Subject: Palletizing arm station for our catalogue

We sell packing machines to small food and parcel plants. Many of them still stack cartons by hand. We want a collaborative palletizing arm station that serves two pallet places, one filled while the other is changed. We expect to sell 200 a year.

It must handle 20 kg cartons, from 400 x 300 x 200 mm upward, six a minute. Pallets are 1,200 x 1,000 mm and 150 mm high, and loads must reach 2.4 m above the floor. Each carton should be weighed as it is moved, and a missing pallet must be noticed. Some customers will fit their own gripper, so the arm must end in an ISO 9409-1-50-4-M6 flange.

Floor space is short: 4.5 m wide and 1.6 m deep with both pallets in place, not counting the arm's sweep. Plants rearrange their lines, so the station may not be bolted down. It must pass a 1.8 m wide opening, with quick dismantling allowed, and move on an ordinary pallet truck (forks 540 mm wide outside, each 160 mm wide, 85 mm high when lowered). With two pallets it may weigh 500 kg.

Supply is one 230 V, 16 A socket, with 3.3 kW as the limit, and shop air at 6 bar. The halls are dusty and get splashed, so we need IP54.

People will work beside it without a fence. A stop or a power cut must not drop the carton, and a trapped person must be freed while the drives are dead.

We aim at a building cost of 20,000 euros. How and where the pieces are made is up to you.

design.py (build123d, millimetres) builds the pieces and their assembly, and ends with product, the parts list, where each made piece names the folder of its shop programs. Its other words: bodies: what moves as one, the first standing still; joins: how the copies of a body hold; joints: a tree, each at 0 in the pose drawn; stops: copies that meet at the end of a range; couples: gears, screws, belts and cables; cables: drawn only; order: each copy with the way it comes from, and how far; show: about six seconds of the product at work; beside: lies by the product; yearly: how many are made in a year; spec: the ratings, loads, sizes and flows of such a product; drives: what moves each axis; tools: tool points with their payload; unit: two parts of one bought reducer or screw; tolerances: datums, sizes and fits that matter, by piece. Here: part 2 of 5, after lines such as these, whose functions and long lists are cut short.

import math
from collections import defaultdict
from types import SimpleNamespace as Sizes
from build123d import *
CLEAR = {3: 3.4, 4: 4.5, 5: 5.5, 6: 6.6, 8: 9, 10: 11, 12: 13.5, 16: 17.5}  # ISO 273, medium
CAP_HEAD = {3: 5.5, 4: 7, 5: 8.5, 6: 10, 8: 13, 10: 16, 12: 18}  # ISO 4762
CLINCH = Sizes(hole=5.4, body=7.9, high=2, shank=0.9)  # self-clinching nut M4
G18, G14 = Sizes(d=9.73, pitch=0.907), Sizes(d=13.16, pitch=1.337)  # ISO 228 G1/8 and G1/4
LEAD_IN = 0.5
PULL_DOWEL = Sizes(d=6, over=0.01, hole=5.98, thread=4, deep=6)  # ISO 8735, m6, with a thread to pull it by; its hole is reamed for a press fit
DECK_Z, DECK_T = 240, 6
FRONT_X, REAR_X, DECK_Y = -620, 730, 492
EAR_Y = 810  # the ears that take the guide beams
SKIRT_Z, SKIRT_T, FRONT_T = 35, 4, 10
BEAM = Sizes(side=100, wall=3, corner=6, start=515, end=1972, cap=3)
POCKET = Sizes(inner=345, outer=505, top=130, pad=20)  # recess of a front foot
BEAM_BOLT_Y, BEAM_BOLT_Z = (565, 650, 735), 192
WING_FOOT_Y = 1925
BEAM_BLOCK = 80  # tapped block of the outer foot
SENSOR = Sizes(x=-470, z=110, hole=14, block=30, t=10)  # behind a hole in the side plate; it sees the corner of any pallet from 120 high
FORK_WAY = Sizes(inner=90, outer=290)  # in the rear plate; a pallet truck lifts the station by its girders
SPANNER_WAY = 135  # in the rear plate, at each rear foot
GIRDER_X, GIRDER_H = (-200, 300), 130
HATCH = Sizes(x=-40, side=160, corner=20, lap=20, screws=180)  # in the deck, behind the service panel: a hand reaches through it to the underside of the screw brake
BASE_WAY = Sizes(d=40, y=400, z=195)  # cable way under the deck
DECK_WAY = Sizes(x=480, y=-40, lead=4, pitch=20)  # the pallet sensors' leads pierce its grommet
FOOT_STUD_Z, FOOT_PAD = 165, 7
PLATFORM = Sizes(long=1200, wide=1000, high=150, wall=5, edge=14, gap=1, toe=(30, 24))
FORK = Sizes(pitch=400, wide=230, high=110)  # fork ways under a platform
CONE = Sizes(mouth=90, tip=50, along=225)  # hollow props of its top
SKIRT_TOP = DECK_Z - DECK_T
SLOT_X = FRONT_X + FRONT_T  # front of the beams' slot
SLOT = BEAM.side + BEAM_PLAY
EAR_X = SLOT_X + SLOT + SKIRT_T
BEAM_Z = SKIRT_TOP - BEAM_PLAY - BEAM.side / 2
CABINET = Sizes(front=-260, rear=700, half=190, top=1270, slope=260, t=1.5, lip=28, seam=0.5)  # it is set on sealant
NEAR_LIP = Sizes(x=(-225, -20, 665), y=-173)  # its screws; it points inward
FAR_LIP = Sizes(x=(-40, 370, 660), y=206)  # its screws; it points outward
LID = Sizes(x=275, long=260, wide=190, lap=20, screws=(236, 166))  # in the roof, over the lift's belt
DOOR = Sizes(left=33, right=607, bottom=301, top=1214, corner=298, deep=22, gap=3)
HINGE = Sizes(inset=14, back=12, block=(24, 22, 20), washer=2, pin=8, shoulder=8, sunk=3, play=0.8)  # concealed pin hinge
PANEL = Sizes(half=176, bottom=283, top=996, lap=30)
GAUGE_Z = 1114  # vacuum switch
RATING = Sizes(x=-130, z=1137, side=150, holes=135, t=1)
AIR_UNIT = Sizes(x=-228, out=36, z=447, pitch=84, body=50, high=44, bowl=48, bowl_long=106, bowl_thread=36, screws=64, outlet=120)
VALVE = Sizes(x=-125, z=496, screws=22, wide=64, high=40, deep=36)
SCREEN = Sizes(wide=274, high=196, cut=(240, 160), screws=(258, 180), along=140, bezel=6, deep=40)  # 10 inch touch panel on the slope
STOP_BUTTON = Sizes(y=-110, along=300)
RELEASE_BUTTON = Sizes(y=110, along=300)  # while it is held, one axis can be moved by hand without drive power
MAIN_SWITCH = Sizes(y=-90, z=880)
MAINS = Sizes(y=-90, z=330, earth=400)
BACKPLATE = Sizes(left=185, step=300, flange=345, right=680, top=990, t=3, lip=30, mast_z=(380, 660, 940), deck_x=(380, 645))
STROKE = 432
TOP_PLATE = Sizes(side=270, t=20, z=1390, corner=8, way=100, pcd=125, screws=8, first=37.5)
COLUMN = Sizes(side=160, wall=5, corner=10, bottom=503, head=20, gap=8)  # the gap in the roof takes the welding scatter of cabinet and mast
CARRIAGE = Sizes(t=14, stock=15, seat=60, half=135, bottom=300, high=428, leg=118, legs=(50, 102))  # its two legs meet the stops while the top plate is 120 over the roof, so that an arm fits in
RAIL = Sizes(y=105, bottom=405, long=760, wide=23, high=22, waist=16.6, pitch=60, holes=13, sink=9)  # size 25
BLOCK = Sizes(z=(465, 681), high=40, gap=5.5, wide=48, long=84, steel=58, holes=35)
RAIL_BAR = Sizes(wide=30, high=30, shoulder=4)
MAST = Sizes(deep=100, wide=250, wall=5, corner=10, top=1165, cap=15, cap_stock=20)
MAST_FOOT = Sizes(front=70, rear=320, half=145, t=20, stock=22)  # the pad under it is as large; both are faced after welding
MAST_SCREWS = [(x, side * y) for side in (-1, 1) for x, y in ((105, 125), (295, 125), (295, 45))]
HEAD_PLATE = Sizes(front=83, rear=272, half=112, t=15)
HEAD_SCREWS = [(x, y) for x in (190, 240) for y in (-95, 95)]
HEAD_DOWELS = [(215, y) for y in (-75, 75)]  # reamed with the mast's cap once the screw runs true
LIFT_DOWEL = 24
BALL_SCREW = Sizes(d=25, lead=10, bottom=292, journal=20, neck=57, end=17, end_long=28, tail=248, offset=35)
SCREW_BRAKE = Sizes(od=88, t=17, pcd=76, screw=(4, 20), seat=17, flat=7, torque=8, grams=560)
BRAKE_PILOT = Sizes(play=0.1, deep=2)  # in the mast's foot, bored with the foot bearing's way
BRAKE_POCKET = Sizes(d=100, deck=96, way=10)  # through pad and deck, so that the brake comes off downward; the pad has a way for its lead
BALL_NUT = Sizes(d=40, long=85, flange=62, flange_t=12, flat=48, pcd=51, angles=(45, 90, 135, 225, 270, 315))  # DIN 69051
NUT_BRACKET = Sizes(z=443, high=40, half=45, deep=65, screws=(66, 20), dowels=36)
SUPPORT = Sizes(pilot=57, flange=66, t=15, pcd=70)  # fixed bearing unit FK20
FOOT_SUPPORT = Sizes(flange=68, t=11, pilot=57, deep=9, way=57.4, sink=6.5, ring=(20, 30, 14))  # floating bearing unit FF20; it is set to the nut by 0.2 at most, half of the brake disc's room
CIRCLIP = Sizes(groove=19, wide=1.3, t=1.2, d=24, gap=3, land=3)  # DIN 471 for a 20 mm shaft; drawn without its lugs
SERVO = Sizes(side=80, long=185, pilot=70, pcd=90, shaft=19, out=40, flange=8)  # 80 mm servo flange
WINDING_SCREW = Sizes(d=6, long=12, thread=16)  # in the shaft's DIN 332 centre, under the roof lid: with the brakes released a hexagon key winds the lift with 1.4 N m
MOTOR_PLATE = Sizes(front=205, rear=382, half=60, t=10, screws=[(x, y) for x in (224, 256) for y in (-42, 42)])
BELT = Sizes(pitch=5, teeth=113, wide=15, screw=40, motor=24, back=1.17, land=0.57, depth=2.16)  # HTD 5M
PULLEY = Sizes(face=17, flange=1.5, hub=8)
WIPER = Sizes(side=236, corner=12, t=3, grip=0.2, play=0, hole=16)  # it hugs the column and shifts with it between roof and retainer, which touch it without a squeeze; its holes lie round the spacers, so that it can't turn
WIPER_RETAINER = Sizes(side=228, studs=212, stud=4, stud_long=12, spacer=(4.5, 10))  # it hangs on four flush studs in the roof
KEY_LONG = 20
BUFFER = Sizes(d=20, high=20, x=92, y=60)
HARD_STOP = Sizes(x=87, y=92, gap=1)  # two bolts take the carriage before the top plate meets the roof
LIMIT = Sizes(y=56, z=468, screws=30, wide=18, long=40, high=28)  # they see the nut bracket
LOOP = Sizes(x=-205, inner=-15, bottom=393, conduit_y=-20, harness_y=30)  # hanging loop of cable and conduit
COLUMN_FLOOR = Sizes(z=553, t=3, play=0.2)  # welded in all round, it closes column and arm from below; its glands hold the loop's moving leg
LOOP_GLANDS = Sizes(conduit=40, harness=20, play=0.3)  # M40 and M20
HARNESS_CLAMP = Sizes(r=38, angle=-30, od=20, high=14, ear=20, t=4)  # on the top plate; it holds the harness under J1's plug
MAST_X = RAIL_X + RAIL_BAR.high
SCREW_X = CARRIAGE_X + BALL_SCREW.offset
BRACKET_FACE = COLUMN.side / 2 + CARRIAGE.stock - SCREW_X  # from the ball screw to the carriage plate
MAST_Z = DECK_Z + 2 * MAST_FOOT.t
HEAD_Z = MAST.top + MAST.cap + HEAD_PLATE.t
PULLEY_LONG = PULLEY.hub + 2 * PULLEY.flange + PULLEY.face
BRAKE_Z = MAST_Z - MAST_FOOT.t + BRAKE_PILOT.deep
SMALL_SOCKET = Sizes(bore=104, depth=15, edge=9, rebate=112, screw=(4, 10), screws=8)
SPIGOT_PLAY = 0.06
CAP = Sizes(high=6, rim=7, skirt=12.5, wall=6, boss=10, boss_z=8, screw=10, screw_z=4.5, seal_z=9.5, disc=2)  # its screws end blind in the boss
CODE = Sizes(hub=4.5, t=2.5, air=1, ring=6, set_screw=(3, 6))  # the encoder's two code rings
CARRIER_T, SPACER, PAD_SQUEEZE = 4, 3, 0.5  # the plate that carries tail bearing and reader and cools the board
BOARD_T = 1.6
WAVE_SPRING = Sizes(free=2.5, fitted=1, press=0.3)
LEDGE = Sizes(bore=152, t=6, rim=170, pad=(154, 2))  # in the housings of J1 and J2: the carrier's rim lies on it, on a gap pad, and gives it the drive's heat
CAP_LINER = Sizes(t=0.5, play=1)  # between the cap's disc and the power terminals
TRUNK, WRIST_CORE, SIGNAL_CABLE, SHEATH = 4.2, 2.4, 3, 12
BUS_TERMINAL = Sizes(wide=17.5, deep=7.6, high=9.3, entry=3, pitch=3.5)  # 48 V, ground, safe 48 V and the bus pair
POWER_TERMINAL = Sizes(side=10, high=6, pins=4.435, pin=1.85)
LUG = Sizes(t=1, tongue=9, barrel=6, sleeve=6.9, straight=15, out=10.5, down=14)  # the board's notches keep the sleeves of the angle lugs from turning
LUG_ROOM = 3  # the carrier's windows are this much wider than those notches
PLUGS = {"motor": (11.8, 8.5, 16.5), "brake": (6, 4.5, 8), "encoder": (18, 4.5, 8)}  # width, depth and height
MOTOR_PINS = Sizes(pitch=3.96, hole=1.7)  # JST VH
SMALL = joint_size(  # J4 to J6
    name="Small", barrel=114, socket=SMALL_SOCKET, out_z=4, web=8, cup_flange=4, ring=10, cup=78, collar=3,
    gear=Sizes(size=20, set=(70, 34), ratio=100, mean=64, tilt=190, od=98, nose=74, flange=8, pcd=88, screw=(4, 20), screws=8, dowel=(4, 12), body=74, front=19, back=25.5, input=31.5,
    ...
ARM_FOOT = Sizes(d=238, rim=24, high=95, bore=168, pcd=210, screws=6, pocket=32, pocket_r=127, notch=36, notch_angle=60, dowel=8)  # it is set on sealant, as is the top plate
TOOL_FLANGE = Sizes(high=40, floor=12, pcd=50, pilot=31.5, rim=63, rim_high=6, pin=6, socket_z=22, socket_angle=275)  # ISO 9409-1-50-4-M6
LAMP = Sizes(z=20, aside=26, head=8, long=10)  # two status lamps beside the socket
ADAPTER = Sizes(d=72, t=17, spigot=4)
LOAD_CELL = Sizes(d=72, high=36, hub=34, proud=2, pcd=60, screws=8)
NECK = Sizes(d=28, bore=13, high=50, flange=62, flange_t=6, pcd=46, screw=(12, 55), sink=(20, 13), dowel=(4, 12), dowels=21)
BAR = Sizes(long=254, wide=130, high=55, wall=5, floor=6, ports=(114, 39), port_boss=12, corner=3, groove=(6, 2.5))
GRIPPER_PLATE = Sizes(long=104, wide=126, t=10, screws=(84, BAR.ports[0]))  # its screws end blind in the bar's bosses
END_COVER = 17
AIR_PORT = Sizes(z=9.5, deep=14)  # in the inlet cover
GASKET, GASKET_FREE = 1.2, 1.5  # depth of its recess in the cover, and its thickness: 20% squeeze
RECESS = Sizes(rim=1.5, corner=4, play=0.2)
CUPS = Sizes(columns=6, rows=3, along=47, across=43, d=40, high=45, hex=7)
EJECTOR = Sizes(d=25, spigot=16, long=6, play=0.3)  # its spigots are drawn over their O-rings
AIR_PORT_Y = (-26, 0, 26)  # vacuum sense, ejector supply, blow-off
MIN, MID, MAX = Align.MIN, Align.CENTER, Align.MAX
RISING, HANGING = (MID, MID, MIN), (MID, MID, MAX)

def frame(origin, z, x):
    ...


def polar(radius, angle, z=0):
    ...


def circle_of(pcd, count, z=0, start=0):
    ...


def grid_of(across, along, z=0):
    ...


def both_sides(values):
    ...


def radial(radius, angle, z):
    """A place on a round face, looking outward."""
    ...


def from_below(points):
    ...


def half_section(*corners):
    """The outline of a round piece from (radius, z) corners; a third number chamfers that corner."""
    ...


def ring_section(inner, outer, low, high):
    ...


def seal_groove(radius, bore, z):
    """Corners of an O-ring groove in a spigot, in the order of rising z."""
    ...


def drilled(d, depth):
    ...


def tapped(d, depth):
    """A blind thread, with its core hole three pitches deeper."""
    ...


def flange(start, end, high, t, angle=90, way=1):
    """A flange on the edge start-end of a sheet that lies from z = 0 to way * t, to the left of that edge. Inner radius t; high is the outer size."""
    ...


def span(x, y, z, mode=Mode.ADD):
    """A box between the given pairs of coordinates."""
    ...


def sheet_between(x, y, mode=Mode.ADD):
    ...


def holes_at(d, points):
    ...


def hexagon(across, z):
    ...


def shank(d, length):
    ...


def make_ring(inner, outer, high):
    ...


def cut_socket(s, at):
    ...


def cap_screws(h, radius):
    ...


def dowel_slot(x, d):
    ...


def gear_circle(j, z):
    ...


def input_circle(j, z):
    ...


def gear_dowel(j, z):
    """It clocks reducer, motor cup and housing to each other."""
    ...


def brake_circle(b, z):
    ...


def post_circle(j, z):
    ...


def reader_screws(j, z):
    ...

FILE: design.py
def make_motor_cup(j):
    g, m = j.gear, j.motor
    body, stator, sleeve, seat = g.body / 2 + 0.02, m.od / 2 + 0.025, (j.sleeve - SPIGOT_PLAY) / 2, j.bearing[1] / 2 + 0.01
    step, pocket = j.seat_z + g.back + 1.5, j.floor_z + j.bearing[2] + WAVE_SPRING.fitted
    pilot = max(step + 5, j.ring_z + j.ring)
    with BuildPart() as cup:
        revolve(half_section((body, j.seat_z, LEAD_IN), (g.od / 2, j.seat_z, 0.5), (g.od / 2, j.ring_z), (sleeve, j.ring_z), (sleeve, pilot, min(LEAD_IN, 0.3)), (j.cup / 2, pilot),
                             (j.cup / 2, j.back_z, 0.5), (seat - 3, j.back_z, 0.5), (seat - 3, pocket), (seat, pocket), (seat, j.floor_z, LEAD_IN), (stator - m.rim + 0.5, j.floor_z),
                             (stator - m.rim + 0.5, j.stack_end), (stator, j.stack_end), (stator, step, LEAD_IN), (body, step)), Axis.Z)
        with Locations(*gear_circle(j, j.ring_z)):
            drilled(CLEAR[g.screw[0]], j.cup_flange)
        with Locations(gear_dowel(j, j.ring_z)):
            drilled(g.dowel[0], j.cup_flange)
        with Locations(*brake_circle(j.brake, j.back_z)):
            drilled(j.brake.screw[0], j.back_z - j.floor_z)
        with Locations(*post_circle(j, j.back_z)):
            tapped(3, 7.5)
        with Locations(*[polar(j.lead_r, angle, j.back_z) for angle in j.lead_angles]):  # a way for each of the motor's leads
            drilled(math.ceil(j.lead + 0.8), j.back_z - j.floor_z)
    return cup.part


def make_stator(j):
    m = j.motor
    coil = m.od / 2 - m.rim - 0.5
    with BuildPart() as stator:
        revolve(half_section((m.air / 2, j.stack_z), (m.air / 2 + 1, j.stack_z), (m.air / 2 + 1, j.stack_z - m.winding, 1.5), (coil, j.stack_z - m.winding, 1.5), (coil, j.stack_z), (m.od / 2, j.stack_z),
                             (m.od / 2, j.stack_end), (coil, j.stack_end), (coil, j.stack_end + m.winding, 1.5), (m.air / 2 + 1, j.stack_end + m.winding, 1.5), (m.air / 2 + 1, j.stack_end), (m.air / 2, j.stack_end)), Axis.Z)
    return stator.part


def make_rotor(j):
    with BuildPart() as rotor:
        revolve(ring_section(j.motor.bore, j.motor.air - 1.2, j.stack_z, j.stack_end), Axis.Z)
    return rotor.part


def make_rotor_shaft(j):
    g, seat, journal = j.gear, j.motor.bore / 2 - 0.02, j.bearing[0] / 2 + 0.006
    brake, flat = j.brake.seat, j.brake.flat
    brake_z, front = j.floor_z + j.bearing[2] + 0.5, j.input_z - 3
    with BuildPart() as shaft:
        revolve(half_section((j.shaft_bore / 2, j.input_z, 0.3), (g.end / 2 + 0.01, j.input_z), (g.end / 2 + 0.01, front, 0.3), (seat + 2, front, 0.3), (seat + 2, j.stack_z), (seat, j.stack_z), (seat, j.stack_end, LEAD_IN),
                             (journal + 1.4, j.stack_end), (journal + 1.4, j.floor_z), (journal, j.floor_z), (journal, brake_z, 0.3), (brake / 2 - 0.02, brake_z), (brake / 2 - 0.02, j.hub_z),
                             (flat - 0.02, j.hub_z), (flat - 0.02, j.hub_z + CODE.hub, 0.3), (j.shaft_bore / 2, j.hub_z + CODE.hub)), Axis.Z)
        with Locations(*input_circle(j, j.stack_end)):
            drilled(CLEAR[g.end_screw[0]], j.stack_end - j.input_z)
        span((flat, brake), (-brake, brake), (j.back_z, j.hub_z), Mode.SUBTRACT)
    return shaft.part


def make_wave_spring(j):
    """Preloads the bearing's outer ring; drawn flat, without its waves"""
    return make_ring(j.bearing[1] - 4.5, j.bearing[1] - 0.6, WAVE_SPRING.fitted + WAVE_SPRING.press)


def brake_sink(b):
    """Depth of the counterbores for a brake's screws."""
    d, length = b.screw
    return b.t - length + 2 * d


def make_brake_body(b):
    """Coil, springs, armature and pressure plate; it stands on z = 0."""
    hub, d = b.seat / 2 + 4, b.screw[0]
    disc = b.pcd / 2 - d / 2 - 1.2
    with BuildPart() as body:
        revolve(half_section((hub, 0), (b.od / 2, 0), (b.od / 2, b.t, 0.5), (hub, b.t), (hub, 4.6), (disc, 4.6), (disc, 2), (hub, 2)), Axis.Z)
        with Locations(*brake_circle(b, b.t)):
            drilled(CLEAR[d], b.t)
            drilled(CAP_HEAD[d] + 0.8, brake_sink(b))
    return body.part


def make_brake_disc(b):
    hub, disc = b.seat / 2 + 3.5, b.pcd / 2 - b.screw[0] / 2 - 1.6
    with BuildPart() as rotor:
        revolve(half_section((0, 1), (hub, 1), (hub, 2.15), (disc, 2.15), (disc, 4.45), (hub, 4.45), (hub, 10), (0, 10)), Axis.Z)
        with BuildSketch():
            Circle(b.seat / 2)
            sheet_between((b.flat + 0.02, b.seat), (-b.seat, b.seat), Mode.SUBTRACT)
        extrude(amount=b.t, mode=Mode.SUBTRACT)
    return rotor.part


def code_radius(j):
    """Between the output's code ring and the motor's, which lies round it."""
    return j.tube[0] / 2 + 7


def code_screw(j, radius):
    return radial(radius, 0, j.hub_z + CODE.hub / 2)


def make_motor_code_ring(j):
    """A set screw holds it, so that the brake can be taken off."""
    seat, r, hub = j.brake.flat, code_radius(j), j.hub_z + CODE.hub
    with BuildPart() as ring:
        revolve(half_section((seat, j.hub_z), (r + CODE.ring, j.hub_z), (r + CODE.ring, j.code_z), (r + 0.5, j.code_z), (r + 0.5, hub), (seat, hub)), Axis.Z)
        with Locations(code_screw(j, r + CODE.ring)):
            drilled(CODE.set_screw[0], r + CODE.ring - seat + 1)
    return ring.part


def make_output_code_ring(j):
    """It lies on the tube's shoulder, and the tail bearing on its hub."""
    seat, rim, low = j.tail[0] / 2 + 0.03, code_radius(j) - 0.5, j.code_z - CODE.t
    with BuildPart() as ring:
        revolve(half_section((seat, low), (rim, low), (rim, j.code_z), (seat + 0.9, j.code_z), (seat + 0.9, j.carrier_z), (seat, j.carrier_z)), Axis.Z)
    return ring.part


def make_encoder_reader(j):
    """The reading board over both code rings; it hangs under the carrier by two ears."""
    ears = reader_screws(j, 0)
    with BuildPart() as reader:
        with BuildSketch(Plane.XY.offset(j.carrier_z)):
            Circle(code_radius(j) + CODE.ring + 1)
            SlotCenterToCenter((ears[0] - ears[1]).length, 7, rotation=45)
            holes_at(j.tail[1] + 1, [(0, 0)])
            holes_at(3.2, ears)
        extrude(amount=-BOARD_T)
    return reader.part


def make_post(high):
    with BuildPart() as post:
        extrude(hexagon(5.5, 0), amount=high)
        Cylinder(1.5, 6, align=HANGING)
        with Locations((0, 0, high)):
            drilled(3, 9)
    return post.part


def on_board(x, y, angle):
    return Pos(x, y) * Rot(0, 0, angle)


def board_outline(b):
    with BuildSketch() as outline:
        Circle(b.d / 2)
        for angle, radius, wide in b.notches:
            with Locations(Rot(0, 0, angle) * Pos(radius, 0)):
                Rectangle(b.d / 2, wide, align=(MIN, MID), mode=Mode.SUBTRACT)
    return outline.sketch


def make_carrier(j):
    """It is centred by the tail bearing before its screws are tightened. Over a ledge its rim is whole, and the ways for lugs and plugs are windows."""
    b = j.board
    room = LUG_ROOM * bool(b.power)
    with BuildPart() as carrier:
        with BuildSketch():
            Circle((LEDGE.rim if j.ledge else b.d) / 2)
            for angle, radius, wide in b.notches:
                with Locations(Rot(0, 0, angle)):
                    sheet_between((radius - room, b.d / 2 + LUG_ROOM), both_sides([wide / 2 + room]), Mode.SUBTRACT)
            for kind, at in b.plugs.items():
                wide, deep, _ = PLUGS[kind]
                with Locations(on_board(*at)):
                    sheet_between((-deep / 2 - 2, deep / 2 + 4 if j.ledge else b.d / 2), both_sides([wide / 2 + 2]), Mode.SUBTRACT)
            holes_at(j.tail[1] + 0.02, [(0, 0)])
            holes_at(CLEAR[3], post_circle(j, 0))
            holes_at(3, reader_screws(j, 0))
        extrude(amount=CARRIER_T)
    return carrier.part


def make_heat_pad(b):
    with BuildPart() as pad:
        Box(*b.pad, SPACER + PAD_SQUEEZE, align=RISING)
    return pad.part


def power_terminals(b):
    return [at for group in b.power.values() for at in group]


def make_drive_board(b):
    t = POWER_TERMINAL
    with BuildPart() as board:
        with BuildSketch():
            add(board_outline(b))
            holes_at(b.hole, [(0, 0)])
            holes_at(3.2, circle_of(b.pcd, 4, 0, 45))
            for x, y, _ in power_terminals(b):
                with Locations((x, y)), GridLocations(t.pins, t.pins, 3, 3):
                    Circle(t.pin / 2, mode=Mode.SUBTRACT)
            if "motor" in b.plugs:
                with Locations(b.plugs["motor"][:2]), GridLocations(0, MOTOR_PINS.pitch, 1, 3):
                    Circle(MOTOR_PINS.hole / 2, mode=Mode.SUBTRACT)
        extrude(amount=BOARD_T)
    return board.part


def make_plug(kind):
    """A keyed, latching wire plug in its header, standing on z = 0."""
    wide, deep, high = PLUGS[kind]
    with BuildPart() as body:
        Box(deep, wide, high, align=RISING)
        chamfer(body.edges().filter_by(Axis.Z).sort_by_distance((deep, wide, 0))[0], 1.2)
        with Locations((deep / 2, 0, high)):
            Box(2, wide / 3, high / 2, align=HANGING)
    return body.part


def make_bus_terminal():
    """The wires enter along x; the clamping screws lie in wells in its top."""
    t = BUS_TERMINAL
    with BuildPart() as block:
        Box(t.deep, t.wide, t.high, align=RISING)
        with Locations((0, 0, t.high)), GridLocations(0, t.pitch, 1, 5):
            drilled(2.8, 2)
    return block.part


def make_power_terminal():
    t = POWER_TERMINAL
    with BuildPart() as block:
        Box(t.side, t.side, t.high, align=RISING)
        Hole(2)
    return block.part


def make_lug(angled):
    """A crimped ring lug; its barrel points along x, or down beside the terminal."""
    with BuildPart() as lug:
        with BuildSketch():
            Circle(LUG.tongue / 2)
            sheet_between((0, LUG.out), (-2.5, 2.5))
            holes_at(4.3, [(0, 0)])
        extrude(amount=LUG.t)
        with Locations(lug_mouth(angled)):
            Cylinder(LUG.barrel / 2, LUG.down + LUG.t if angled else LUG.straight / 2, align=HANGING)
    return lug.part


def make_lug_sleeve(angled):
    """It covers the lug's barrel, and ends flush with its mouth."""
    with BuildPart() as sleeve:
        with Locations(lug_mouth(angled)):
            Cylinder(LUG.sleeve / 2, LUG.down if angled else LUG.straight - LUG.out, align=HANGING)
            Cylinder(LUG.barrel / 2, LUG.down, align=HANGING, mode=Mode.SUBTRACT)
    return sleeve.part


def lug_mouth(angled):
    return Pos(LUG.out, 0, -LUG.down) * Rot(180, 0, 0) if angled else radial(LUG.straight, 0, LUG.t)


def make_cap_ring(j):
    """z = 0 is the housing's rear face."""
    skirt, inner, boss, seat = j.bore / 2 - 0.05, j.bore / 2 - CAP.wall, j.bore / 2 - CAP.boss, j.barrel / 2 - CAP.rim + 0.1
    with BuildPart() as ring:
        revolve(half_section((inner, -CAP.skirt, 0.3), (skirt, -CAP.skirt, LEAD_IN), *seal_groove(skirt, j.bore, -CAP.seal_z), (skirt, 0), (j.barrel / 2, 0), (j.barrel / 2, CAP.high, 1.5),
                             (seat, CAP.high), (seat, CAP.high - CAP.disc), (boss, CAP.high - CAP.disc), (boss, -CAP.boss_z), (inner, -CAP.boss_z)), Axis.Z)
        with Locations(*cap_screws(Sizes(long=0), j.bore / 2)):
            tapped(3, CAP.screw - (j.barrel - j.bore) / 2 + 1.3)
    return ring.part


def make_cap_disc(j):
    with BuildPart() as disc:
        Cylinder(j.barrel / 2 - CAP.rim, CAP.disc, align=RISING)
    return disc.part


def make_cap_liner(j):
    with BuildPart() as liner:
        Cylinder(j.bore / 2 - CAP.boss - CAP_LINER.play, CAP_LINER.t, align=RISING)
    return liner.part


# ================================================================ tool: most pieces hang from their z = 0
TOOL_SOCKET = radial(SMALL.barrel / 2, TOOL_FLANGE.socket_angle, -TOOL_FLANGE.socket_z)
LAMPS = [radial(SMALL.barrel / 2, TOOL_FLANGE.socket_angle + side * LAMP.aside, -LAMP.z) for side in (-1, 1)]


def make_tool_flange():
    f, s, r = TOOL_FLANGE, SMALL_SOCKET, SMALL.barrel / 2
    floor, room = f.floor - f.high, s.bore / 2 - 3
    with BuildPart() as flange_:  # its four threads run through; their screws are set with thread sealant
        revolve(half_section((room, 0), (r, 0), (r, f.rim_high - f.high, 1.5), (f.rim / 2, f.rim_high - f.high), (f.rim / 2, -f.high, LEAD_IN), (f.pilot / 2, -f.high, LEAD_IN), (f.pilot / 2, 6 - f.high), (0, 6 - f.high), (0, floor), (room, floor)), Axis.Z)
        cut_socket(s, Location())
        with Locations(*from_below(circle_of(f.pcd, 4, -f.high, 45))):
            drilled(6, f.floor)
        with Locations(*from_below([(f.pcd / 2, 0, -f.high)])):
            drilled(f.pin, 8)
        with Locations(TOOL_SOCKET):
            drilled(8, r - room + 1)
        with Locations(*LAMPS):
            drilled(6, r - room + 1)
    return flange_.part


def make_status_lamp():
    with BuildPart() as lamp:
        revolve(half_section((0, 1.5), (LAMP.head / 2, 1.5, 0.8), (LAMP.head / 2, 0), (3, 0), *shank(6, LAMP.long)), Axis.Z)
    return lamp.part


def make_tool_socket():
    with BuildPart() as socket:
        Cylinder(5.5, 3, align=RISING)
        Cylinder(4, 12, align=HANGING)
        with Locations((0, 0, 3)):
            drilled(6, 2.5)
    return socket.part


def cell_circle(z):
    return circle_of(LOAD_CELL.pcd, LOAD_CELL.screws, z, 180 / LOAD_CELL.screws)


def make_tool_adapter():
    a, f = ADAPTER, TOOL_FLANGE
    pilot = f.pilot / 2 - 0.02
    with BuildPart() as adapter:
        revolve(half_section((0, a.spigot), (pilot, a.spigot, LEAD_IN), (pilot, 0), (a.d / 2, 0, 0.5), (a.d / 2, -a.t, 0.5), (0, -a.t)), Axis.Z)
        with Locations(*from_below(circle_of(f.pcd, 4, -a.t, 45))):
            drilled(CLEAR[6], a.t)
            drilled(11, 7)
        with Locations(*from_below(cell_circle(-a.t))):
            tapped(5, 11)
        extrude(dowel_slot(f.pcd / 2, f.pin), amount=-10, mode=Mode.SUBTRACT)
    return adapter.part


def make_load_cell():
    """Spoke type: the rim is screwed to the adapter, the hub carries the gripper."""
    c = LOAD_CELL
    bore, hub, rim = NECK.screw[0] / 2, c.hub / 2, c.pcd / 2 - 6
    with BuildPart() as cell:
        revolve(half_section((bore, -2), (rim, -2), (rim, 0), (c.d / 2, 0, 0.5), (c.d / 2, -c.high, 0.5), (rim, -c.high), (rim, 4 - c.high), (hub, 4 - c.high), (hub, -c.high - c.proud), (bore, -c.high - c.proud)), Axis.Z)
        with Locations(*from_below(circle_of(NECK.dowels, 2, -c.high - c.proud))):
            drilled(NECK.dowel[0] + 0.1, NECK.dowel[1] / 2 + 1)
        with Locations(*from_below(cell_circle(-c.high))):
            drilled(CLEAR[5], c.high)
            drilled(9.5, 5.5)
        with Locations(CELL_GLAND):
            Cylinder(5, 10, align=(MID, MID, MID))
    return cell.part


CELL_GLAND = radial(LOAD_CELL.d / 2 + 4, 315, -LOAD_CELL.high * 2 / 3)


def make_neck():
    """z = 0 is the load cell's hub. A screw through its bore presses the shank's whole face onto the hub, and two dowels take J6's torque."""
    n, root = NECK, NECK.flange_t - NECK.high
    sink, seat = n.sink[0] / 2, n.sink[1] - n.high
    with BuildPart() as neck:
        revolve(half_section((n.bore / 2, 0), (n.d / 2, 0, 0.3), (n.d / 2, root, 2), (n.flange / 2, root, 0.5), (n.flange / 2, -n.high, 0.5), (sink, -n.high, 0.5), (sink, seat), (n.bore / 2, seat)), Axis.Z)
        with Locations(*circle_of(n.pcd, 4, root)):
            drilled(CLEAR[6], n.flange_t)
        with Locations(*circle_of(n.dowels, 2)):
            drilled(n.dowel[0], n.dowel[1] / 2 + 2)
    return neck.part


def make_gripper_plate():
    p = GRIPPER_PLATE
    with BuildPart() as plate:
        with BuildSketch():
            RectangleRounded(p.long, p.wide, 5)
            holes_at(NECK.sink[0], [(0, 0)])
            holes_at(6, circle_of(NECK.pcd, 4))
            holes_at(CLEAR[5], grid_of(*p.screws))
        extrude(amount=-p.t)
    return plate.part


def cup_places(z):
    return [Vector((i - (CUPS.columns - 1) / 2) * CUPS.along, (k - (CUPS.rows - 1) / 2) * CUPS.across, z) for i in range(CUPS.columns) for k in range(CUPS.rows)]


def bar_section(grooves=True):
    b = BAR
    with BuildSketch() as section:
        RectangleRounded(b.wide, b.high, b.corner)
        if grooves:
            with Locations((-b.wide / 2, 0), (b.wide / 2, 0)):
                Rectangle(2 * b.groove[1], b.groove[0], mode=Mode.SUBTRACT)
        with BuildSketch(mode=Mode.SUBTRACT) as chamber:
            with Locations((0, (b.floor - b.wall) / 2)):
                Rectangle(b.wide - 2 * b.wall, b.high - b.floor - b.wall)
            with Locations(*grid_of(*b.ports)):
                RectangleRounded(b.port_boss, b.port_boss, 3, mode=Mode.SUBTRACT)
    return section.sketch


def make_gripper_bar():
    """An extrusion whose one hollow is the vacuum chamber; its middle is the origin."""
    b = BAR
    with BuildPart() as bar:
        extrude(Plane.YZ * bar_section(), amount=b.long / 2, both=True)
        for side in (-1, 1):
            with Locations(*[frame((side * b.long / 2, p.X, p.Y), (side, 0, 0), (0, 1, 0)) for p in grid_of(*b.ports)]):
                tapped(5, 15)
        with Locations(*grid_of(*GRIPPER_PLATE.screws, b.high / 2)):
            tapped(5, 9.5)
        with Locations(*from_below(cup_places(-b.high / 2))):
            drilled(G18.d, b.floor)
    return bar.part


def make_gripper_gasket():
    with BuildPart() as gasket:
        with BuildSketch():
            add(bar_section(grooves=False))
            inset = RECESS.rim + RECESS.play
            RectangleRounded(BAR.wide - 2 * inset, BAR.high - 2 * inset, RECESS.corner, mode=Mode.INTERSECT)
            holes_at(CLEAR[5], grid_of(*BAR.ports))
        extrude(amount=GASKET_FREE)
    return gasket.part


def make_end_cover(inlet):
    """z = 0 lies on the gasket, the rim on the bar, and y is up. One cover takes the three air lines, the other lets the ejector's air out."""
    with BuildPart() as cover:
        with BuildSketch():
            RectangleRounded(BAR.wide, BAR.high, BAR.corner)
        extrude(amount=END_COVER)
        with BuildSketch():
            RectangleRounded(BAR.wide, BAR.high, BAR.corner)
            RectangleRounded(BAR.wide - 2 * RECESS.rim, BAR.high - 2 * RECESS.rim, RECESS.corner, mode=Mode.SUBTRACT)
        extrude(amount=-GASKET)
        with Locations(*grid_of(*BAR.ports, END_COVER)):
            drilled(CLEAR[5], END_COVER)
        with Locations(Rot(180, 0, 0)):
            drilled(EJECTOR.spigot, AIR_PORT.deep if inlet else END_COVER)
        if inlet:
            with Locations(*from_below([(y, 0, 0) for y in AIR_PORT_Y if y])):
                drilled(6, AIR_PORT.deep)
            with Locations(*air_ports()):
                drilled(G18.d, 9)
                drilled(8.8, BAR.high / 2 - 1)
    return cover.part


def air_ports():
    return [frame((y, BAR.high / 2, AIR_PORT.z), (0, 1, 0), (1, 0, 0)) for y in AIR_PORT_Y]


def make_ejector():
    """A multi-stage cartridge: air enters at +z, draws through the side windows and leaves by the silencer at -z."""
    half, e = BAR.long / 2 + GASKET - EJECTOR.play, EJECTOR
    with BuildPart() as ejector:
        revolve(half_section((2, half + e.long), (e.spigot / 2, half + e.long, 0.5), (e.spigot / 2, half), (e.d / 2, half), (e.d / 2, -half), (e.spigot / 2, -half), (e.spigot / 2, -half - e.long, 0.5),
                             (6, -half - e.long), (6, half - 20), (2, half - 10)), Axis.Z)
        with Locations(*[radial(e.d / 2, 0, z) for z in (30, 60, 90)]):
            drilled(7, e.d)
    return ejector.part


def make_push_in_fitting():
    with BuildPart() as fitting:
        extrude(hexagon(13, 0), amount=9)
        Cylinder(6, 15, align=RISING)
        Cylinder(G18.d / 2, 7, align=HANGING)
        Hole(2.5)
    return fitting.part


def make_suction_cup():
    """Bellows of two and a half folds; z = 0 is the top of its neck."""
    r, pitch = CUPS.d / 2, (CUPS.high - 6) / 2.5
    outside = [(14, 0), (14, -6)]
    for fold in range(2):
        z = -6 - fold * pitch
        outside += [(r + 1, z - 0.45 * pitch), (r + 1, z - 0.6 * pitch), (13, z - pitch)]
    outside += [(r + 1, -CUPS.high)]
    with BuildPart() as cup:
        revolve(half_section((4, 0), *outside, *[(x - 2.4, z) for x, z in outside[:0:-1]], (4, -6)), Axis.Z)
    return cup.part


def make_cup_stem():
    with BuildPart() as stem:
        extrude(hexagon(17, 0), amount=-CUPS.hex)
        Cylinder(G18.d / 2, 7.5, align=RISING)
        Cylinder(4, CUPS.hex + 6, align=HANGING)
        Hole(2)
    return stem.part


# ================================================================ base
# Plates that stand lengthwise are drawn in (x, z), those that stand crosswise in (y, z).
def lengthwise(y, x=0, z=0):
    return frame((x, y, z), (0, -1, 0), (1, 0, 0))


def crosswise(x, y=0, z=0):
    return frame((x, y, z), (1, 0, 0), (0, 1, 0))


def make_plate(x, y, t, *holes):
    """A laser-cut rectangle; holes are (diameter, points)."""
    with BuildPart() as plate:
        with BuildSketch():
            sheet_between(x, y)
            for d, points in holes:
                holes_at(d, points)
        extrude(amount=t)
    return plate.part


CABINET_SCREWS = [(x, lip.y) for lip in (NEAR_LIP, FAR_LIP) for x in lip.x]
HATCH_SCREWS = [(HATCH.x + p.X, p.Y) for p in grid_of(HATCH.screws, HATCH.screws)]
BACKPLATE_FEET = [(x, MAST.wide / 2 + BACKPLATE.lip - 11) for x in BACKPLATE.deck_x]
BASE_WAYS = BASE_WAY.d, [(y, BASE_WAY.z) for y in both_sides([BASE_WAY.y])]
SKIRT = SKIRT_Z, SKIRT_TOP
REAR_FOOT_Y = DECK_Y - SKIRT_T - (POCKET.outer - POCKET.inner) / 2


def make_deck():
    with BuildPart() as deck:
        with BuildSketch():
            sheet_between((FRONT_X, REAR_X), (-DECK_Y, DECK_Y))
            sheet_between((FRONT_X, EAR_X), (-EAR_Y, EAR_Y))
            holes_at(BASE_WAY.d, [(DECK_WAY.x, DECK_WAY.y)])
            holes_at(BRAKE_POCKET.deck, [(SCREW_X, 0)])
            with Locations((HATCH.x, 0)):
                RectangleRounded(HATCH.side, HATCH.side, HATCH.corner, mode=Mode.SUBTRACT)
            holes_at(6, CABINET_SCREWS + BACKPLATE_FEET + HATCH_SCREWS)
        extrude(amount=DECK_T)
    return deck.part


def make_hatch_cover():
    """It is set on sealant."""
    half = HATCH.side / 2 + HATCH.lap
    return make_plate((HATCH.x - half, HATCH.x + half), (-half, half), CABINET.t, (CLEAR[6], HATCH_SCREWS))


def make_front_plate():
    with BuildPart() as plate:
        with BuildSketch():
            sheet_between((-EAR_Y, EAR_Y), SKIRT)
            for side in (-1, 1):
                sheet_between((side * POCKET.inner, side * POCKET.outer), (SKIRT_Z, POCKET.top), Mode.SUBTRACT)
            holes_at(10, [(y, BEAM_BOLT_Z) for y in both_sides(BEAM_BOLT_Y)])
        extrude(amount=FRONT_T)
    return plate.part


def make_cross_plate():
    return make_plate((-EAR_Y, EAR_Y), SKIRT, SKIRT_T)


def make_side_plate():
    return make_plate((EAR_X, REAR_X - SKIRT_T), SKIRT, SKIRT_T, (SENSOR.hole, [(SENSOR.x, SENSOR.z)]))


def make_sensor_block():
    half = SENSOR.block / 2
    return make_plate((-half, half), (-half, half), SENSOR.t, (12, [(0, 0)]))


def make_rear_plate():
    with BuildPart() as plate:
        with BuildSketch():
            sheet_between((-DECK_Y, DECK_Y), SKIRT)
            for side in (-1, 1):
                sheet_between((side * FORK_WAY.inner, side * FORK_WAY.outer), (SKIRT_Z, SKIRT_TOP - GIRDER_H), Mode.SUBTRACT)
                sheet_between([side * REAR_FOOT_Y + dy for dy in both_sides([SPANNER_WAY / 2])], (SKIRT_Z, POCKET.top), Mode.SUBTRACT)
        extrude(amount=SKIRT_T)
    return plate.part


def make_girder():
    return make_plate((SKIRT_T - DECK_Y, DECK_Y - SKIRT_T), (SKIRT_TOP - GIRDER_H, SKIRT_TOP), DECK_T, BASE_WAYS)

def make_rib():
    return make_plate((GIRDER_X[0] + DECK_T / 2, GIRDER_X[1] - DECK_T / 2), (SKIRT_TOP - GIRDER_H, SKIRT_TOP), DECK_T)


def make_pocket_cheek():
    return make_plate((SLOT_X, SLOT_X + SLOT), SKIRT, SKIRT_T)


def make_ear_saddle():
    """The guide beam lies on its back; its legs close the ear."""
    half, high = (EAR_Y - POCKET.outer) / 2 - 2 * SKIRT_T, BEAM_Z - BEAM.side / 2 - SKIRT_Z
    with BuildPart() as saddle:
        span((-SLOT / 2, SLOT / 2), (-half, half), (-SKIRT_T, 0))
        flange((-SLOT / 2, -half), (SLOT / 2, -half), high, SKIRT_T, way=-1)
        flange((SLOT / 2, half), (-SLOT / 2, half), high, SKIRT_T, way=-1)
    return saddle.part


def make_foot_pad():
    half = (POCKET.outer - POCKET.inner) / 2
    return make_plate((-SLOT / 2, SLOT / 2), (-half, half), POCKET.pad, (16, [(0, 0)]))


def make_mast_pad():
    f, p = MAST_FOOT, BRAKE_POCKET
    with BuildPart() as pad:
        add(make_plate((f.front, f.rear), (-f.half, f.half), f.t, (12, MAST_SCREWS), (p.d, [(SCREW_X, 0)])))
        span((f.front, SCREW_X), (-p.way / 2, p.way / 2), (0, f.t), Mode.SUBTRACT)
    return pad.part


def box_tube(wide, deep, wall, corner, long):
    with BuildSketch() as section:
        RectangleRounded(wide, deep, corner)
        RectangleRounded(wide - 2 * wall, deep - 2 * wall, corner - wall, mode=Mode.SUBTRACT)
    extrude(section.sketch, amount=long)


def make_guide_beam():
    """z runs outward from its inner end and x is up."""
    b = BEAM
    with BuildPart() as beam:
        box_tube(b.side, b.side, b.wall, b.corner, b.end - b.start)
        with Locations(radial(b.side / 2, 180, WING_FOOT_Y - b.start)):
            drilled(CLEAR[16], b.wall)
    return beam.part


def make_beam_cap():
    with BuildPart() as cap:
        with BuildSketch():
            RectangleRounded(BEAM.side, BEAM.side, BEAM.corner)
        extrude(amount=BEAM.cap)
    return cap.part


def make_beam_block():
    half = BEAM_BLOCK / 2
    return make_plate((-half, half), (-half, half), POCKET.pad, (16, [(0, 0)]))


def make_levelling_foot(d):
    r, top = d / 2, FOOT_PAD + 8
    with BuildPart() as foot:
        revolve(half_section((0, FOOT_PAD), (r, FOOT_PAD), (r, top, 2), (21, top + 0.08 * r), (11, top + 28), (8, top + 28), (8, FOOT_STUD_Z, 1.2), (0, FOOT_STUD_Z)), Axis.Z)
        extrude(hexagon(19, top + 26), amount=9)
    return foot.part


def make_foot_sole(d):
    with BuildPart() as sole:
        revolve(half_section((0, 0), (d / 2 - 1, 0, 1.5), (d / 2 - 1, FOOT_PAD), (0, FOOT_PAD)), Axis.Z)
    return sole.part


def make_cable_bush(t):
    """An open rubber grommet for the cable ways, in a plate that is t thick and whose face is z = 0."""
    r = BASE_WAY.d / 2
    with BuildPart() as bush:
        revolve(half_section((r - 4, 2), (r + 3, 2, 1), (r + 3, 0), (r, 0), (r, -t), (r + 0.8, -t), (r - 1, -t - 3), (r - 4, -t - 3)), Axis.Z)
    return bush.part


def make_deck_grommet(d, leads=()):
    """A closed rubber grommet for a hole in the deck, whose face is z = 0; leads pierce its skin at these places."""
    r = d / 2
    with BuildPart() as grommet:
        revolve(half_section((0, 2), (r + 3, 2, 1), (r + 3, 0), (r, 0), (r, -DECK_T), (r + 0.8, -DECK_T), (r - 1, -DECK_T - 3), (r - 4, -DECK_T - 3), (r - 4, 0), (0, 0)), Axis.Z)
        for y in leads:
            with Locations((0, y, 2)):
                drilled(DECK_WAY.lead, 2)
    return grommet.part


def make_pallet_sensor():
    """Its lens is z = 0; its lock nut lies behind the block."""
    with BuildPart() as sensor:
        extrude(hexagon(17, -SENSOR.t), amount=-4)
        Cylinder(6, 40, align=HANGING)
    return sensor.part


def platform_shape(skin=0):
    """The platform's outside, or with skin, what lies that far under it."""
    p = PLATFORM
    rows = [(k - 2) * CONE.along for k in range(5)]
    with BuildPart() as shape:
        with Locations((0, 0, skin)):
            Box(p.wide - 2 * skin, p.long - 2 * skin, p.high - 2 * skin, align=RISING)
        fillet(shape.edges(), p.edge - skin)
        with BuildSketch(Plane.XZ):
            with Locations((-FORK.pitch / 2, 0), (FORK.pitch / 2, 0)):
                RectangleRounded(FORK.wide + 2 * skin, 2 * (FORK.high + skin), p.edge + skin)
            with Locations((-p.wide / 2, 0), (p.wide / 2, 0)):
                RectangleRounded(2 * (p.toe[0] + skin), 2 * (p.toe[1] + skin), 4 + skin)
        extrude(amount=p.long, both=True, mode=Mode.SUBTRACT)
        with Locations(*[(x, y, 0) for x in (0, *both_sides([(p.wide + FORK.pitch + FORK.wide) / 4])) for y in rows]):
            Cone(CONE.mouth / 2 + skin, CONE.tip / 2 + skin, p.high - p.wall - 3 + skin, align=RISING, mode=Mode.SUBTRACT)
    return shape.part


def make_platform():
    with BuildPart() as platform:
        add(platform_shape())
        add(platform_shape(PLATFORM.wall), mode=Mode.SUBTRACT)
    return platform.part


# ================================================================ lift but for its top plate
RAIL_HOLES = [RAIL.long / 2 + (k - (RAIL.holes - 1) / 2) * RAIL.pitch for k in range(RAIL.holes)]  # from a rail's lower end
BLOCK_SCREWS = [(y + p.X, z + p.Y) for y in both_sides([RAIL.y]) for z in BLOCK.z for p in grid_of(BLOCK.holes, BLOCK.holes)]
BRACKET_SCREWS = [(p.X, NUT_BRACKET.z + NUT_BRACKET.high / 2 + p.Y) for p in grid_of(*NUT_BRACKET.screws)]
BRACKET_DOWELS = [(y, NUT_BRACKET.z + NUT_BRACKET.high / 2) for y in both_sides([NUT_BRACKET.dowels / 2])]  # reamed with the carriage plate once the nut runs true
HARD_STOPS = [(HARD_STOP.x, y) for y in both_sides([HARD_STOP.y])]
SCREW_BRAKE_PLACE = Pos(SCREW_X, 0, BRAKE_Z) * Rot(180, 0, 0)
CLAMP_PLACE = Rot(0, 0, HARNESS_CLAMP.angle) * Pos(HARNESS_CLAMP.r, 0, 0)
CLAMP_SCREW = (CLAMP_PLACE * Pos(HARNESS_CLAMP.ear, 0, 0)).position
BUFFERS = [(BUFFER.x, y) for y in both_sides([BUFFER.y])]
LIMIT_SCREWS = [(LIMIT.y, z + dz) for z in (LIMIT.z, LIMIT.z + STROKE) for dz in both_sides([LIMIT.screws / 2])]
SUPPORT_SCREWS = [Vector(SCREW_X, 0) + p for p in circle_of(SUPPORT.pcd, 4, 0, 45)]
COLUMN_SCREWS = circle_of(TOP_PLATE.pcd, TOP_PLATE.screws, 0, TOP_PLATE.first)
MAST_MIDDLE = MAST_X + MAST.deep / 2


def make_mast_foot():
    f, pilot = MAST_FOOT, (SCREW_BRAKE.od + BRAKE_PILOT.play) / 2
    with BuildPart() as foot:
        add(make_plate((f.front, f.rear), (-f.half, f.half), f.t, (CLEAR[12], MAST_SCREWS), (5, SUPPORT_SCREWS), (6, BUFFERS), (10, HARD_STOPS), (FOOT_SUPPORT.way, [(SCREW_X, 0)]),
                       (SCREW_BRAKE.screw[0], [Vector(SCREW_X, 0) + at for at in brake_circle(SCREW_BRAKE, 0)])))
        section = half_section((0, 0), (pilot + LEAD_IN, 0), (pilot, LEAD_IN), (pilot, BRAKE_PILOT.deep), (0, BRAKE_PILOT.deep))
        revolve(Pos(SCREW_X, 0, 0) * section, Axis((SCREW_X, 0, 0), (0, 0, 1)), mode=Mode.SUBTRACT)
    return foot.part


def make_foot_support():
    """Housing and outer ring; z = 0 lies on the mast's foot."""
    s = FOOT_SUPPORT
    with BuildPart() as housing:
        with BuildSketch():
            RectangleRounded(s.flange, s.flange, 6)
        extrude(amount=s.t)
        Cylinder(s.pilot / 2, s.deep, align=HANGING)
        Hole(s.ring[1] / 2 + 0.05)
        with Locations(*circle_of(SUPPORT.pcd, 4, s.t, 45)):
            drilled(CLEAR[6], s.t)
            drilled(11, s.sink)
    return housing.part


def make_mast():
    with BuildPart() as mast:
        box_tube(MAST.deep, MAST.wide, MAST.wall, MAST.corner, MAST.top - MAST_Z)
        with Locations(*[radial(MAST.wide / 2, 90, z - MAST_Z) for z in BACKPLATE.mast_z]):
            drilled(5, MAST.wall)
        with Locations(*[Pos(0, y, 0) * radial(MAST.deep / 2, 180, z - MAST_Z) for y, z in LIMIT_SCREWS]):
            drilled(4, MAST.wall)
    return mast.part


def make_mast_cap():
    with BuildPart() as cap:
        with BuildSketch():
            RectangleRounded(MAST.deep, MAST.wide, MAST.corner)
            holes_at(10, [(x - MAST_MIDDLE, y) for x, y in HEAD_SCREWS])
            holes_at(PULL_DOWEL.hole, [(x - MAST_MIDDLE, y) for x, y in HEAD_DOWELS])
        extrude(amount=MAST.cap)
    return cap.part


def make_rail_bar():
    """x runs along the rail from its lower end; the rail lies on z = 0 against the shoulder."""
    b = RAIL_BAR
    with BuildPart() as bar:
        span((0, RAIL.long), (-b.wide / 2, b.wide / 2), (-b.high, 0))
        span((0, RAIL.long), (RAIL.wide / 2, b.wide / 2), (0, b.shoulder))
        with Locations(*[(x, 0, 0) for x in RAIL_HOLES]):
            tapped(6, 14)
    return bar.part


def rail_section(play=0):
    w, n, h = RAIL.wide / 2 + play, RAIL.waist / 2 + play, RAIL.high
    half = [(w, -play), (w, 0.45 * h), (n, 0.58 * h), (n, 0.68 * h), (w, 0.8 * h), (w, 0.95 * h + play), (w - 0.05 * h, h + play)]
    with BuildSketch(Plane.YZ) as section:
        Polygon(*half, *[(-y, z) for y, z in half[::-1]], align=None)
    return section.sketch


def make_rail():
    with BuildPart() as rail:
        extrude(rail_section(), amount=RAIL.long, dir=(1, 0, 0))
        with Locations(*[(x, 0, RAIL.high) for x in RAIL_HOLES]):
            drilled(7, RAIL.high)
            drilled(11, RAIL.sink)
    return rail.part


def make_rail_block():
    b = BLOCK
    with BuildPart() as block:
        span((-b.steel / 2, b.steel / 2), (-b.wide / 2, b.wide / 2), (b.gap, b.high))
        span((-b.long / 2, b.long / 2), (1 - b.wide / 2, b.wide / 2 - 1), (b.gap, b.high - 2))
        extrude(rail_section(0.05), amount=b.long, both=True, mode=Mode.SUBTRACT)
        with Locations(*grid_of(b.holes, b.holes, b.high)):
            drilled(6, 8)
    return block.part


def make_carriage_plate():
    c = CARRIAGE
    along = c.bottom, c.bottom + c.high
    with BuildPart() as plate:
        add(make_plate((-c.half, c.half), along, c.stock, (CLEAR[6], BLOCK_SCREWS), (CLEAR[8], BRACKET_SCREWS), (PULL_DOWEL.hole, BRACKET_DOWELS)))
        for side in (-1, 1):
            span((side * c.half, side * (c.half - c.seat)), along, (c.t, c.stock), Mode.SUBTRACT)
        for beside_leg in ((-c.half, -c.legs[1]), (-c.legs[0], c.legs[0]), (c.legs[1], c.half)):
            span(beside_leg, (c.bottom, c.bottom + c.leg), (0, c.stock), Mode.SUBTRACT)
    return plate.part


def make_column():
    c = COLUMN
    with BuildPart() as column:
        box_tube(c.side, c.side, c.wall, c.corner, TOP_PLATE.z - c.head - c.bottom)
    return column.part


def gland_holes(x):
    g = LOOP_GLANDS
    return (g.conduit + g.play, [(x, LOOP.conduit_y)]), (g.harness + g.play, [(x, LOOP.harness_y)])


def make_column_floor():
    c = COLUMN
    inside = c.side - 2 * c.wall - COLUMN_FLOOR.play
    with BuildPart() as floor:
        with BuildSketch():
            RectangleRounded(inside, inside, c.corner - c.wall)
            for d, points in gland_holes(LOOP.inner):
                holes_at(d, points)
        extrude(amount=COLUMN_FLOOR.t)
    return floor.part


def make_column_head():
    with BuildPart() as head:
        with BuildSketch():
            RectangleRounded(COLUMN.side, COLUMN.side, COLUMN.corner)
            holes_at(TOP_PLATE.way, [(0, 0)])
            holes_at(10, COLUMN_SCREWS)
        extrude(amount=COLUMN.head)
    return head.part


def make_top_plate():
    p, f = TOP_PLATE, ARM_FOOT
    with BuildPart() as plate:
        with BuildSketch() as outline:
            Rectangle(p.side, p.side)
            chamfer(outline.vertices(), p.corner)
            holes_at(p.way, [(0, 0)])
            holes_at(CLEAR[10], COLUMN_SCREWS)
            holes_at(10, circle_of(f.pcd, f.screws, 0, 30))
        extrude(amount=p.t)
        with Locations(*circle_of(f.pcd, 2, p.t)):
            drilled(f.dowel, 10)
        with Locations(CLAMP_SCREW + (0, 0, p.t)):
            tapped(4, 10)
    return plate.part


def make_harness_clamp():
    """It goes round the sheath; its ear points along x."""
    c = HARNESS_CLAMP
    with BuildPart() as clamp:
        with BuildSketch():
            with Locations((c.ear / 2, 0)):
                SlotCenterToCenter(c.ear, 12)
            holes_at(CLEAR[4], [(c.ear, 0)])
        extrude(amount=c.t)
        Cylinder(c.od / 2, c.high, align=RISING)
        Hole(SHEATH / 2)
    return clamp.part


def nut_circle(z):
    return [polar(BALL_NUT.pcd / 2, angle, z) for angle in BALL_NUT.angles]


def make_nut_bracket():
    """The ball screw is its z axis; the nut's flange lies under z = 0."""
    b, face = NUT_BRACKET, BRACKET_FACE
    with BuildPart() as bracket:
        span((face, face + b.deep), (-b.half, b.half), (0, b.high))
        with Locations(Rot(180, 0, 0)):
            CounterSinkHole(BALL_NUT.d / 2 + 0.02, BALL_NUT.d / 2 + LEAD_IN, b.high, 90)
        with Locations(*from_below(nut_circle(0))):
            tapped(6, 16)
        with Locations(*[frame((face, y, z - b.z), (-1, 0, 0), (0, 0, 1)) for y, z in BRACKET_SCREWS]):
            tapped(8, 18)
        with Locations(*[frame((face, y, z - b.z), (-1, 0, 0), (0, 0, 1)) for y, z in BRACKET_DOWELS]):
            drilled(PULL_DOWEL.hole, LIFT_DOWEL - CARRIAGE.stock + 2)
    return bracket.part


def key_sizes(shaft):
    """Width and depth in the shaft of a DIN 6885 key, which is as high as wide."""
    return (5, 3) if shaft <= 17 else (6, 3.5)


def cut_key_seat(shaft, z):
    wide, deep = key_sizes(shaft)
    with BuildSketch(Plane((shaft / 2 - deep, 0, z), (0, 0, 1), (1, 0, 0))) as seat:
        SlotOverall(KEY_LONG, wide)
    extrude(seat.sketch, amount=wide, mode=Mode.SUBTRACT)


def make_key(shaft):
    wide = key_sizes(shaft)[0]
    with BuildPart() as key:
        with BuildSketch():
            SlotOverall(KEY_LONG, wide)
        extrude(amount=wide)
    return key.part


SCREW_KEY_Z = MAST.top + BALL_SCREW.neck + BALL_SCREW.end_long - KEY_LONG / 2 - 1
SERVO_KEY_Z = SERVO.out - KEY_LONG / 2 - 2


def make_ball_screw():
    """z = 0 is the shoulder under the fixed bearing."""
    s, low = BALL_SCREW, BALL_SCREW.bottom - MAST.top
    seat, c = s.journal / 2 + 0.005, CIRCLIP
    groove, tail, stub = low - FOOT_SUPPORT.ring[2] - c.wide, s.tail - MAST.top, SCREW_BRAKE.seat / 2 - 0.02
    with BuildPart() as screw:
        revolve(half_section((0, tail), (stub, tail, 0.5), (stub, groove - c.land), (seat, groove - c.land, 0.5), (seat, groove), (c.groove / 2, groove), (c.groove / 2, groove + c.wide), (seat, groove + c.wide), (seat, low),
                             (s.d / 2, low, 0.5), (s.d / 2, 0, 0.5), (s.journal / 2, 0), (s.journal / 2, s.neck, 0.5),
                             (s.end / 2, s.neck), (s.end / 2, s.neck + s.end_long, 0.5), (0, s.neck + s.end_long)), Axis.Z)
        cut_key_seat(s.end, SCREW_KEY_Z - MAST.top)
        span((SCREW_BRAKE.flat, s.d), (-s.d, s.d), (tail, BRAKE_Z - MAST.top + 2), Mode.SUBTRACT)  # flat for the brake
    return screw.part


def make_circlip():
    c = CIRCLIP
    with BuildPart() as clip:
        revolve(ring_section(c.groove, c.d, 0, c.t), Axis.Z)
        span((0, c.d), (-c.gap / 2, c.gap / 2), (0, c.t), Mode.SUBTRACT)
    return clip.part


def make_ball_nut():
    n = BALL_NUT
    with BuildPart() as nut:
        with BuildSketch():
            Circle(n.flange / 2)
            Rectangle(n.flat, n.flange, mode=Mode.INTERSECT)
            holes_at(CLEAR[6], nut_circle(0))
        extrude(amount=-n.flange_t)
        revolve(half_section((0, 0), (n.d / 2, 0), (n.d / 2, n.long - n.flange_t, 0.8), (0, n.long - n.flange_t)), Axis.Z)
        Hole(BALL_SCREW.d / 2 + 0.1)
    return nut.part


def support_sleeve(play):
    """The inner rings of the paired angular contact bearings, with their spacers; z = 0 lies on the head plate."""
    low, r = MAST.top - HEAD_Z, 14 + play
    return [(r, low), (r, low + 8 - play), (r + 3, low + 8 - play), (r + 3, SUPPORT.t - 8 + play), (r, SUPPORT.t - 8 + play)]


def make_support_housing():
    s, low = SUPPORT, MAST.top - HEAD_Z
    with BuildPart() as housing:
        with BuildSketch():
            RectangleRounded(s.flange, s.flange, 6)
            holes_at(CLEAR[6], circle_of(s.pcd, 4, 0, 45))
        extrude(amount=s.t - 0.5)
        revolve(half_section((0, 0), (s.pilot / 2 - 0.02, 0), (s.pilot / 2 - 0.02, low + 0.5, LEAD_IN), (0, low + 0.5)), Axis.Z)
        revolve(half_section((0, low), *support_sleeve(0.05), (14.05, s.t), (0, s.t)), Axis.Z, mode=Mode.SUBTRACT)
    return housing.part


def make_support_sleeve():
    bore = BALL_SCREW.journal / 2
    with BuildPart() as sleeve:
        revolve(half_section((bore, MAST.top - HEAD_Z), *support_sleeve(0), (14, SUPPORT.t), (bore, SUPPORT.t)), Axis.Z)
    return sleeve.part


def make_round_nut(d, across, high):
    with BuildPart() as nut:
        extrude(hexagon(across, 0), amount=high)
        Hole(d / 2)
    return nut.part


def make_head_plate():
    p = HEAD_PLATE
    with BuildPart() as plate:
        add(make_plate((p.front, p.rear), (-p.half, p.half), p.t, (CLEAR[10], HEAD_SCREWS), (8, MOTOR_PLATE.screws), (6, BUFFERS + SUPPORT_SCREWS), (PULL_DOWEL.hole, HEAD_DOWELS)))
        with Locations((SCREW_X, 0, p.t)):
            CounterSinkHole(SUPPORT.pilot / 2, SUPPORT.pilot / 2 + LEAD_IN, p.t, 90)
    return plate.part


def pitch_radius(teeth):
    return teeth * BELT.pitch / (2 * math.pi)


def belt_layout():
    """The distance of the two pulleys that the belt's length gives, and the slant of its runs."""
    large, small = pitch_radius(BELT.screw), pitch_radius(BELT.motor)
    slant = 0
    for _ in range(6):
        distance = (BELT.teeth * BELT.pitch - large * (math.pi + 2 * slant) - small * (math.pi - 2 * slant)) / (2 * math.cos(slant))
        slant = math.asin((large - small) / distance)
    return distance, slant


BELT_SPAN, BELT_SLANT = belt_layout()
SERVO_X = SCREW_X + BELT_SPAN
BELT_RUN = BELT_SPAN * math.cos(BELT_SLANT)


def on_belt(s, h):
    """The point s along the belt, clockwise from the top of the large pulley, and h outside its pitch line."""
    large, small, a = pitch_radius(BELT.screw), pitch_radius(BELT.motor), BELT_SLANT
    wrap = small * (math.pi - 2 * a)
    if s < BELT_RUN:
        return (large + h) * math.sin(a) + s * math.cos(a), (large + h) * math.cos(a) - s * math.sin(a)
    if s < BELT_RUN + wrap:
        turn = math.pi / 2 - a - (s - BELT_RUN) / small
        return BELT_SPAN + (small + h) * math.cos(turn), (small + h) * math.sin(turn)
    s -= BELT_RUN + wrap
    if s < BELT_RUN:
        return BELT_SPAN + (small + h) * math.sin(a) - s * math.cos(a), -(small + h) * math.cos(a) - s * math.sin(a)
    turn = a - math.pi / 2 - (s - BELT_RUN) / large
    return (large + h) * math.cos(turn), (large + h) * math.sin(turn)


def make_belt():
    tooth = [(-1.6, 0), (-0.9, 1.7), (0.9, 1.7), (1.6, 0)]
    inside = [on_belt((k + 0.5) * BELT.pitch + along, -BELT.land - depth) for k in range(BELT.teeth) for along, depth in tooth]
    first, second = on_belt(0, BELT.back), on_belt(BELT_RUN, BELT.back)
    with BuildPart() as belt:
        with BuildSketch():
            with BuildLine():
                Line(first, second)
                ThreePointArc(second, (BELT_SPAN + pitch_radius(BELT.motor) + BELT.back, 0), (second[0], -second[1]))
                Line((second[0], -second[1]), (first[0], -first[1]))
                ThreePointArc((first[0], -first[1]), (-pitch_radius(BELT.screw) - BELT.back, 0), first)
            make_face()
            Polygon(*inside[::-1], align=None, mode=Mode.SUBTRACT)
        extrude(amount=BELT.wide / 2, both=True)
    return belt.part


def make_pulley(teeth, bore):
    """The hub's end lies on z = 0; keyway and set screw point along x."""
    p, tip = PULLEY, pitch_radius(teeth) - BELT.land
    wide, deep = key_sizes(bore)
    with BuildPart() as pulley:
        Cylinder(bore / 2 + 8, p.hub, align=RISING)
        with Locations((0, 0, p.hub), (0, 0, p.hub + p.flange + p.face)):
            Cylinder(tip + 3.5, p.flange, align=RISING)
        with BuildSketch(Plane.XY.offset(p.hub + p.flange)):
            Circle(tip)
            with PolarLocations(tip, teeth):
                Polygon((0.3, 1.75), (-BELT.depth, 1.05), (-BELT.depth, -1.05), (0.3, -1.75), align=None, mode=Mode.SUBTRACT)
        extrude(amount=p.face)
        Hole(bore / 2)
        span((0, bore / 2 - deep + wide + 0.3), (-wide / 2, wide / 2), (0, PULLEY_LONG), Mode.SUBTRACT)
        with Locations(radial(bore / 2 + 8, 0, p.hub / 2)):
            drilled(5, 8)
    return pulley.part


def make_motor_plate():
    p = MOTOR_PLATE
    with BuildPart() as plate:
        with BuildSketch():
            sheet_between((p.front, p.rear), (-p.half, p.half))
            with Locations(*p.screws):
                SlotCenterToCenter(8, CLEAR[8], mode=Mode.SUBTRACT)  # to tighten the belt
            holes_at(SERVO.pilot + 0.4, [(SERVO_X, 0)])
            holes_at(6, [Vector(SERVO_X, 0) + at for at in circle_of(SERVO.pcd, 4, 0, 45)])
        extrude(amount=p.t)
    return plate.part


def make_servo_motor():
    """Its flange's face is z = 0."""
    s = SERVO
    with BuildPart() as motor:
        with BuildSketch():
            RectangleRounded(s.side, s.side, 4)
            holes_at(CLEAR[6], circle_of(s.pcd, 4, 0, 45))
        extrude(amount=-s.flange)
        with BuildSketch(Plane.XY.offset(-s.flange)):
            Rectangle(s.side, s.side)
            with Locations(*grid_of(s.side, s.side)):
                RectangleRounded(30, 30, 6, mode=Mode.SUBTRACT)
        extrude(amount=s.flange - s.long)
        Cylinder(s.pilot / 2, 3, align=RISING)
        with Locations((0, -s.side / 2, 25 - s.long), (0, -s.side / 2, 70 - s.long)):  # sockets of encoder, and of power and brake
            Box(24, 24, 26)
        with Locations((0, 0, 3)):
            drilled(s.shaft + 0.1, s.long - 20)
    return motor.part


def make_servo_shaft():
    s = SERVO
    with BuildPart() as shaft:
        revolve(half_section((0, 23.05 - s.long), (s.shaft / 2, 23.05 - s.long), (s.shaft / 2, s.out, 0.5), (0, s.out)), Axis.Z)
        cut_key_seat(s.shaft, SERVO_KEY_Z)
        with Locations((0, 0, s.out)):
            drilled(WINDING_SCREW.d, WINDING_SCREW.thread)
    return shaft.part


def make_buffer():
    with BuildPart() as buffer:
        revolve(half_section((0, BUFFER.high), (BUFFER.d / 2, BUFFER.high, 2), (BUFFER.d / 2, 0), (3, 0), *shank(6, 12)), Axis.Z)
    return buffer.part


def make_limit_sensor():
    s = LIMIT
    with BuildPart() as sensor:
        Box(s.long, s.wide, 6, align=RISING)
        Box(s.screws - 10, s.wide, s.high, align=RISING)
        with Locations(*[(x, 0, 6) for x in both_sides([s.screws / 2])]):
            drilled(CLEAR[4], 6)
    return sensor.part


def make_wiper():
    w = WIPER
    with BuildPart() as wiper:
        with BuildSketch():
            RectangleRounded(w.side, w.side, w.corner)
            RectangleRounded(COLUMN.side - 2 * w.grip, COLUMN.side - 2 * w.grip, COLUMN.corner - w.grip, mode=Mode.SUBTRACT)
            holes_at(w.hole, WIPER_STUDS)
        extrude(amount=w.t)
    return wiper.part


WIPER_STUDS = grid_of(WIPER_RETAINER.studs, WIPER_RETAINER.studs)


def make_wiper_retainer():
    r, c = WIPER_RETAINER, COLUMN
    with BuildPart() as retainer:
        with BuildSketch():
            RectangleRounded(r.side, r.side, (r.side - r.studs) / 2)
            RectangleRounded(c.side + 2 * c.gap, c.side + 2 * c.gap, c.corner + c.gap, mode=Mode.SUBTRACT)
            holes_at(CLEAR[r.stud], WIPER_STUDS)
        extrude(amount=-CABINET.t)
    return retainer.part


# ================================================================ cabinet
SHEET = CABINET.t
INSIDE_Y = CABINET.half - SHEET
SLOPE_X, SLOPE_Z = CABINET.rear - CABINET.slope, CABINET.top - CABINET.slope
RATING_SCREWS = [(RATING.x + p.X, RATING.z + p.Y) for p in grid_of(RATING.holes, RATING.holes)]
AIR_SCREWS = [(AIR_UNIT.x + AIR_UNIT.pitch / 2, AIR_UNIT.z + dz) for dz in both_sides([AIR_UNIT.screws / 2])]
VALVE_SCREWS = [(VALVE.x + dx, VALVE.z) for dx in both_sides([VALVE.screws / 2])]
GAUGE_SCREWS = [(y, GAUGE_Z - 30) for y in both_sides([9])]
HINGE_X = DOOR.left + DOOR.gap + HINGE.inset
PANEL_MIDDLE = (PANEL.top + PANEL.bottom) / 2


def on_slope(along, y=0):
    """A place on the cabinet's slope, measured down from its upper edge; x runs across the cabinet."""
    down = Vector(1, 0, -1).normalized()
    return frame(Vector(SLOPE_X, y, CABINET.top) + down * along, (1, 0, 1), (0, 1, 0))


SCREEN_PLACE, STOP_PLACE, RELEASE_PLACE = on_slope(SCREEN.along), on_slope(STOP_BUTTON.along, STOP_BUTTON.y), on_slope(RELEASE_BUTTON.along, RELEASE_BUTTON.y)
SCREEN_SCREWS = [SCREEN_PLACE * Pos(p) for p in grid_of(*SCREEN.screws)]
SWITCH_PLACE, MAINS_PLACE = crosswise(CABINET.rear, MAIN_SWITCH.y, MAIN_SWITCH.z), crosswise(CABINET.rear, MAINS.y, MAINS.z)
EARTH_PLACE = crosswise(CABINET.rear, MAINS.y, MAINS.earth)
LUG_PLACE = EARTH_PLACE * Pos(0, 0, -SHEET - CLINCH.high) * Rot(180, 0, 0)
LID_PLACE = Pos(LID.x, 0, CABINET.top)
LID_SCREWS = [LID_PLACE * Pos(p) for p in grid_of(*LID.screws)]
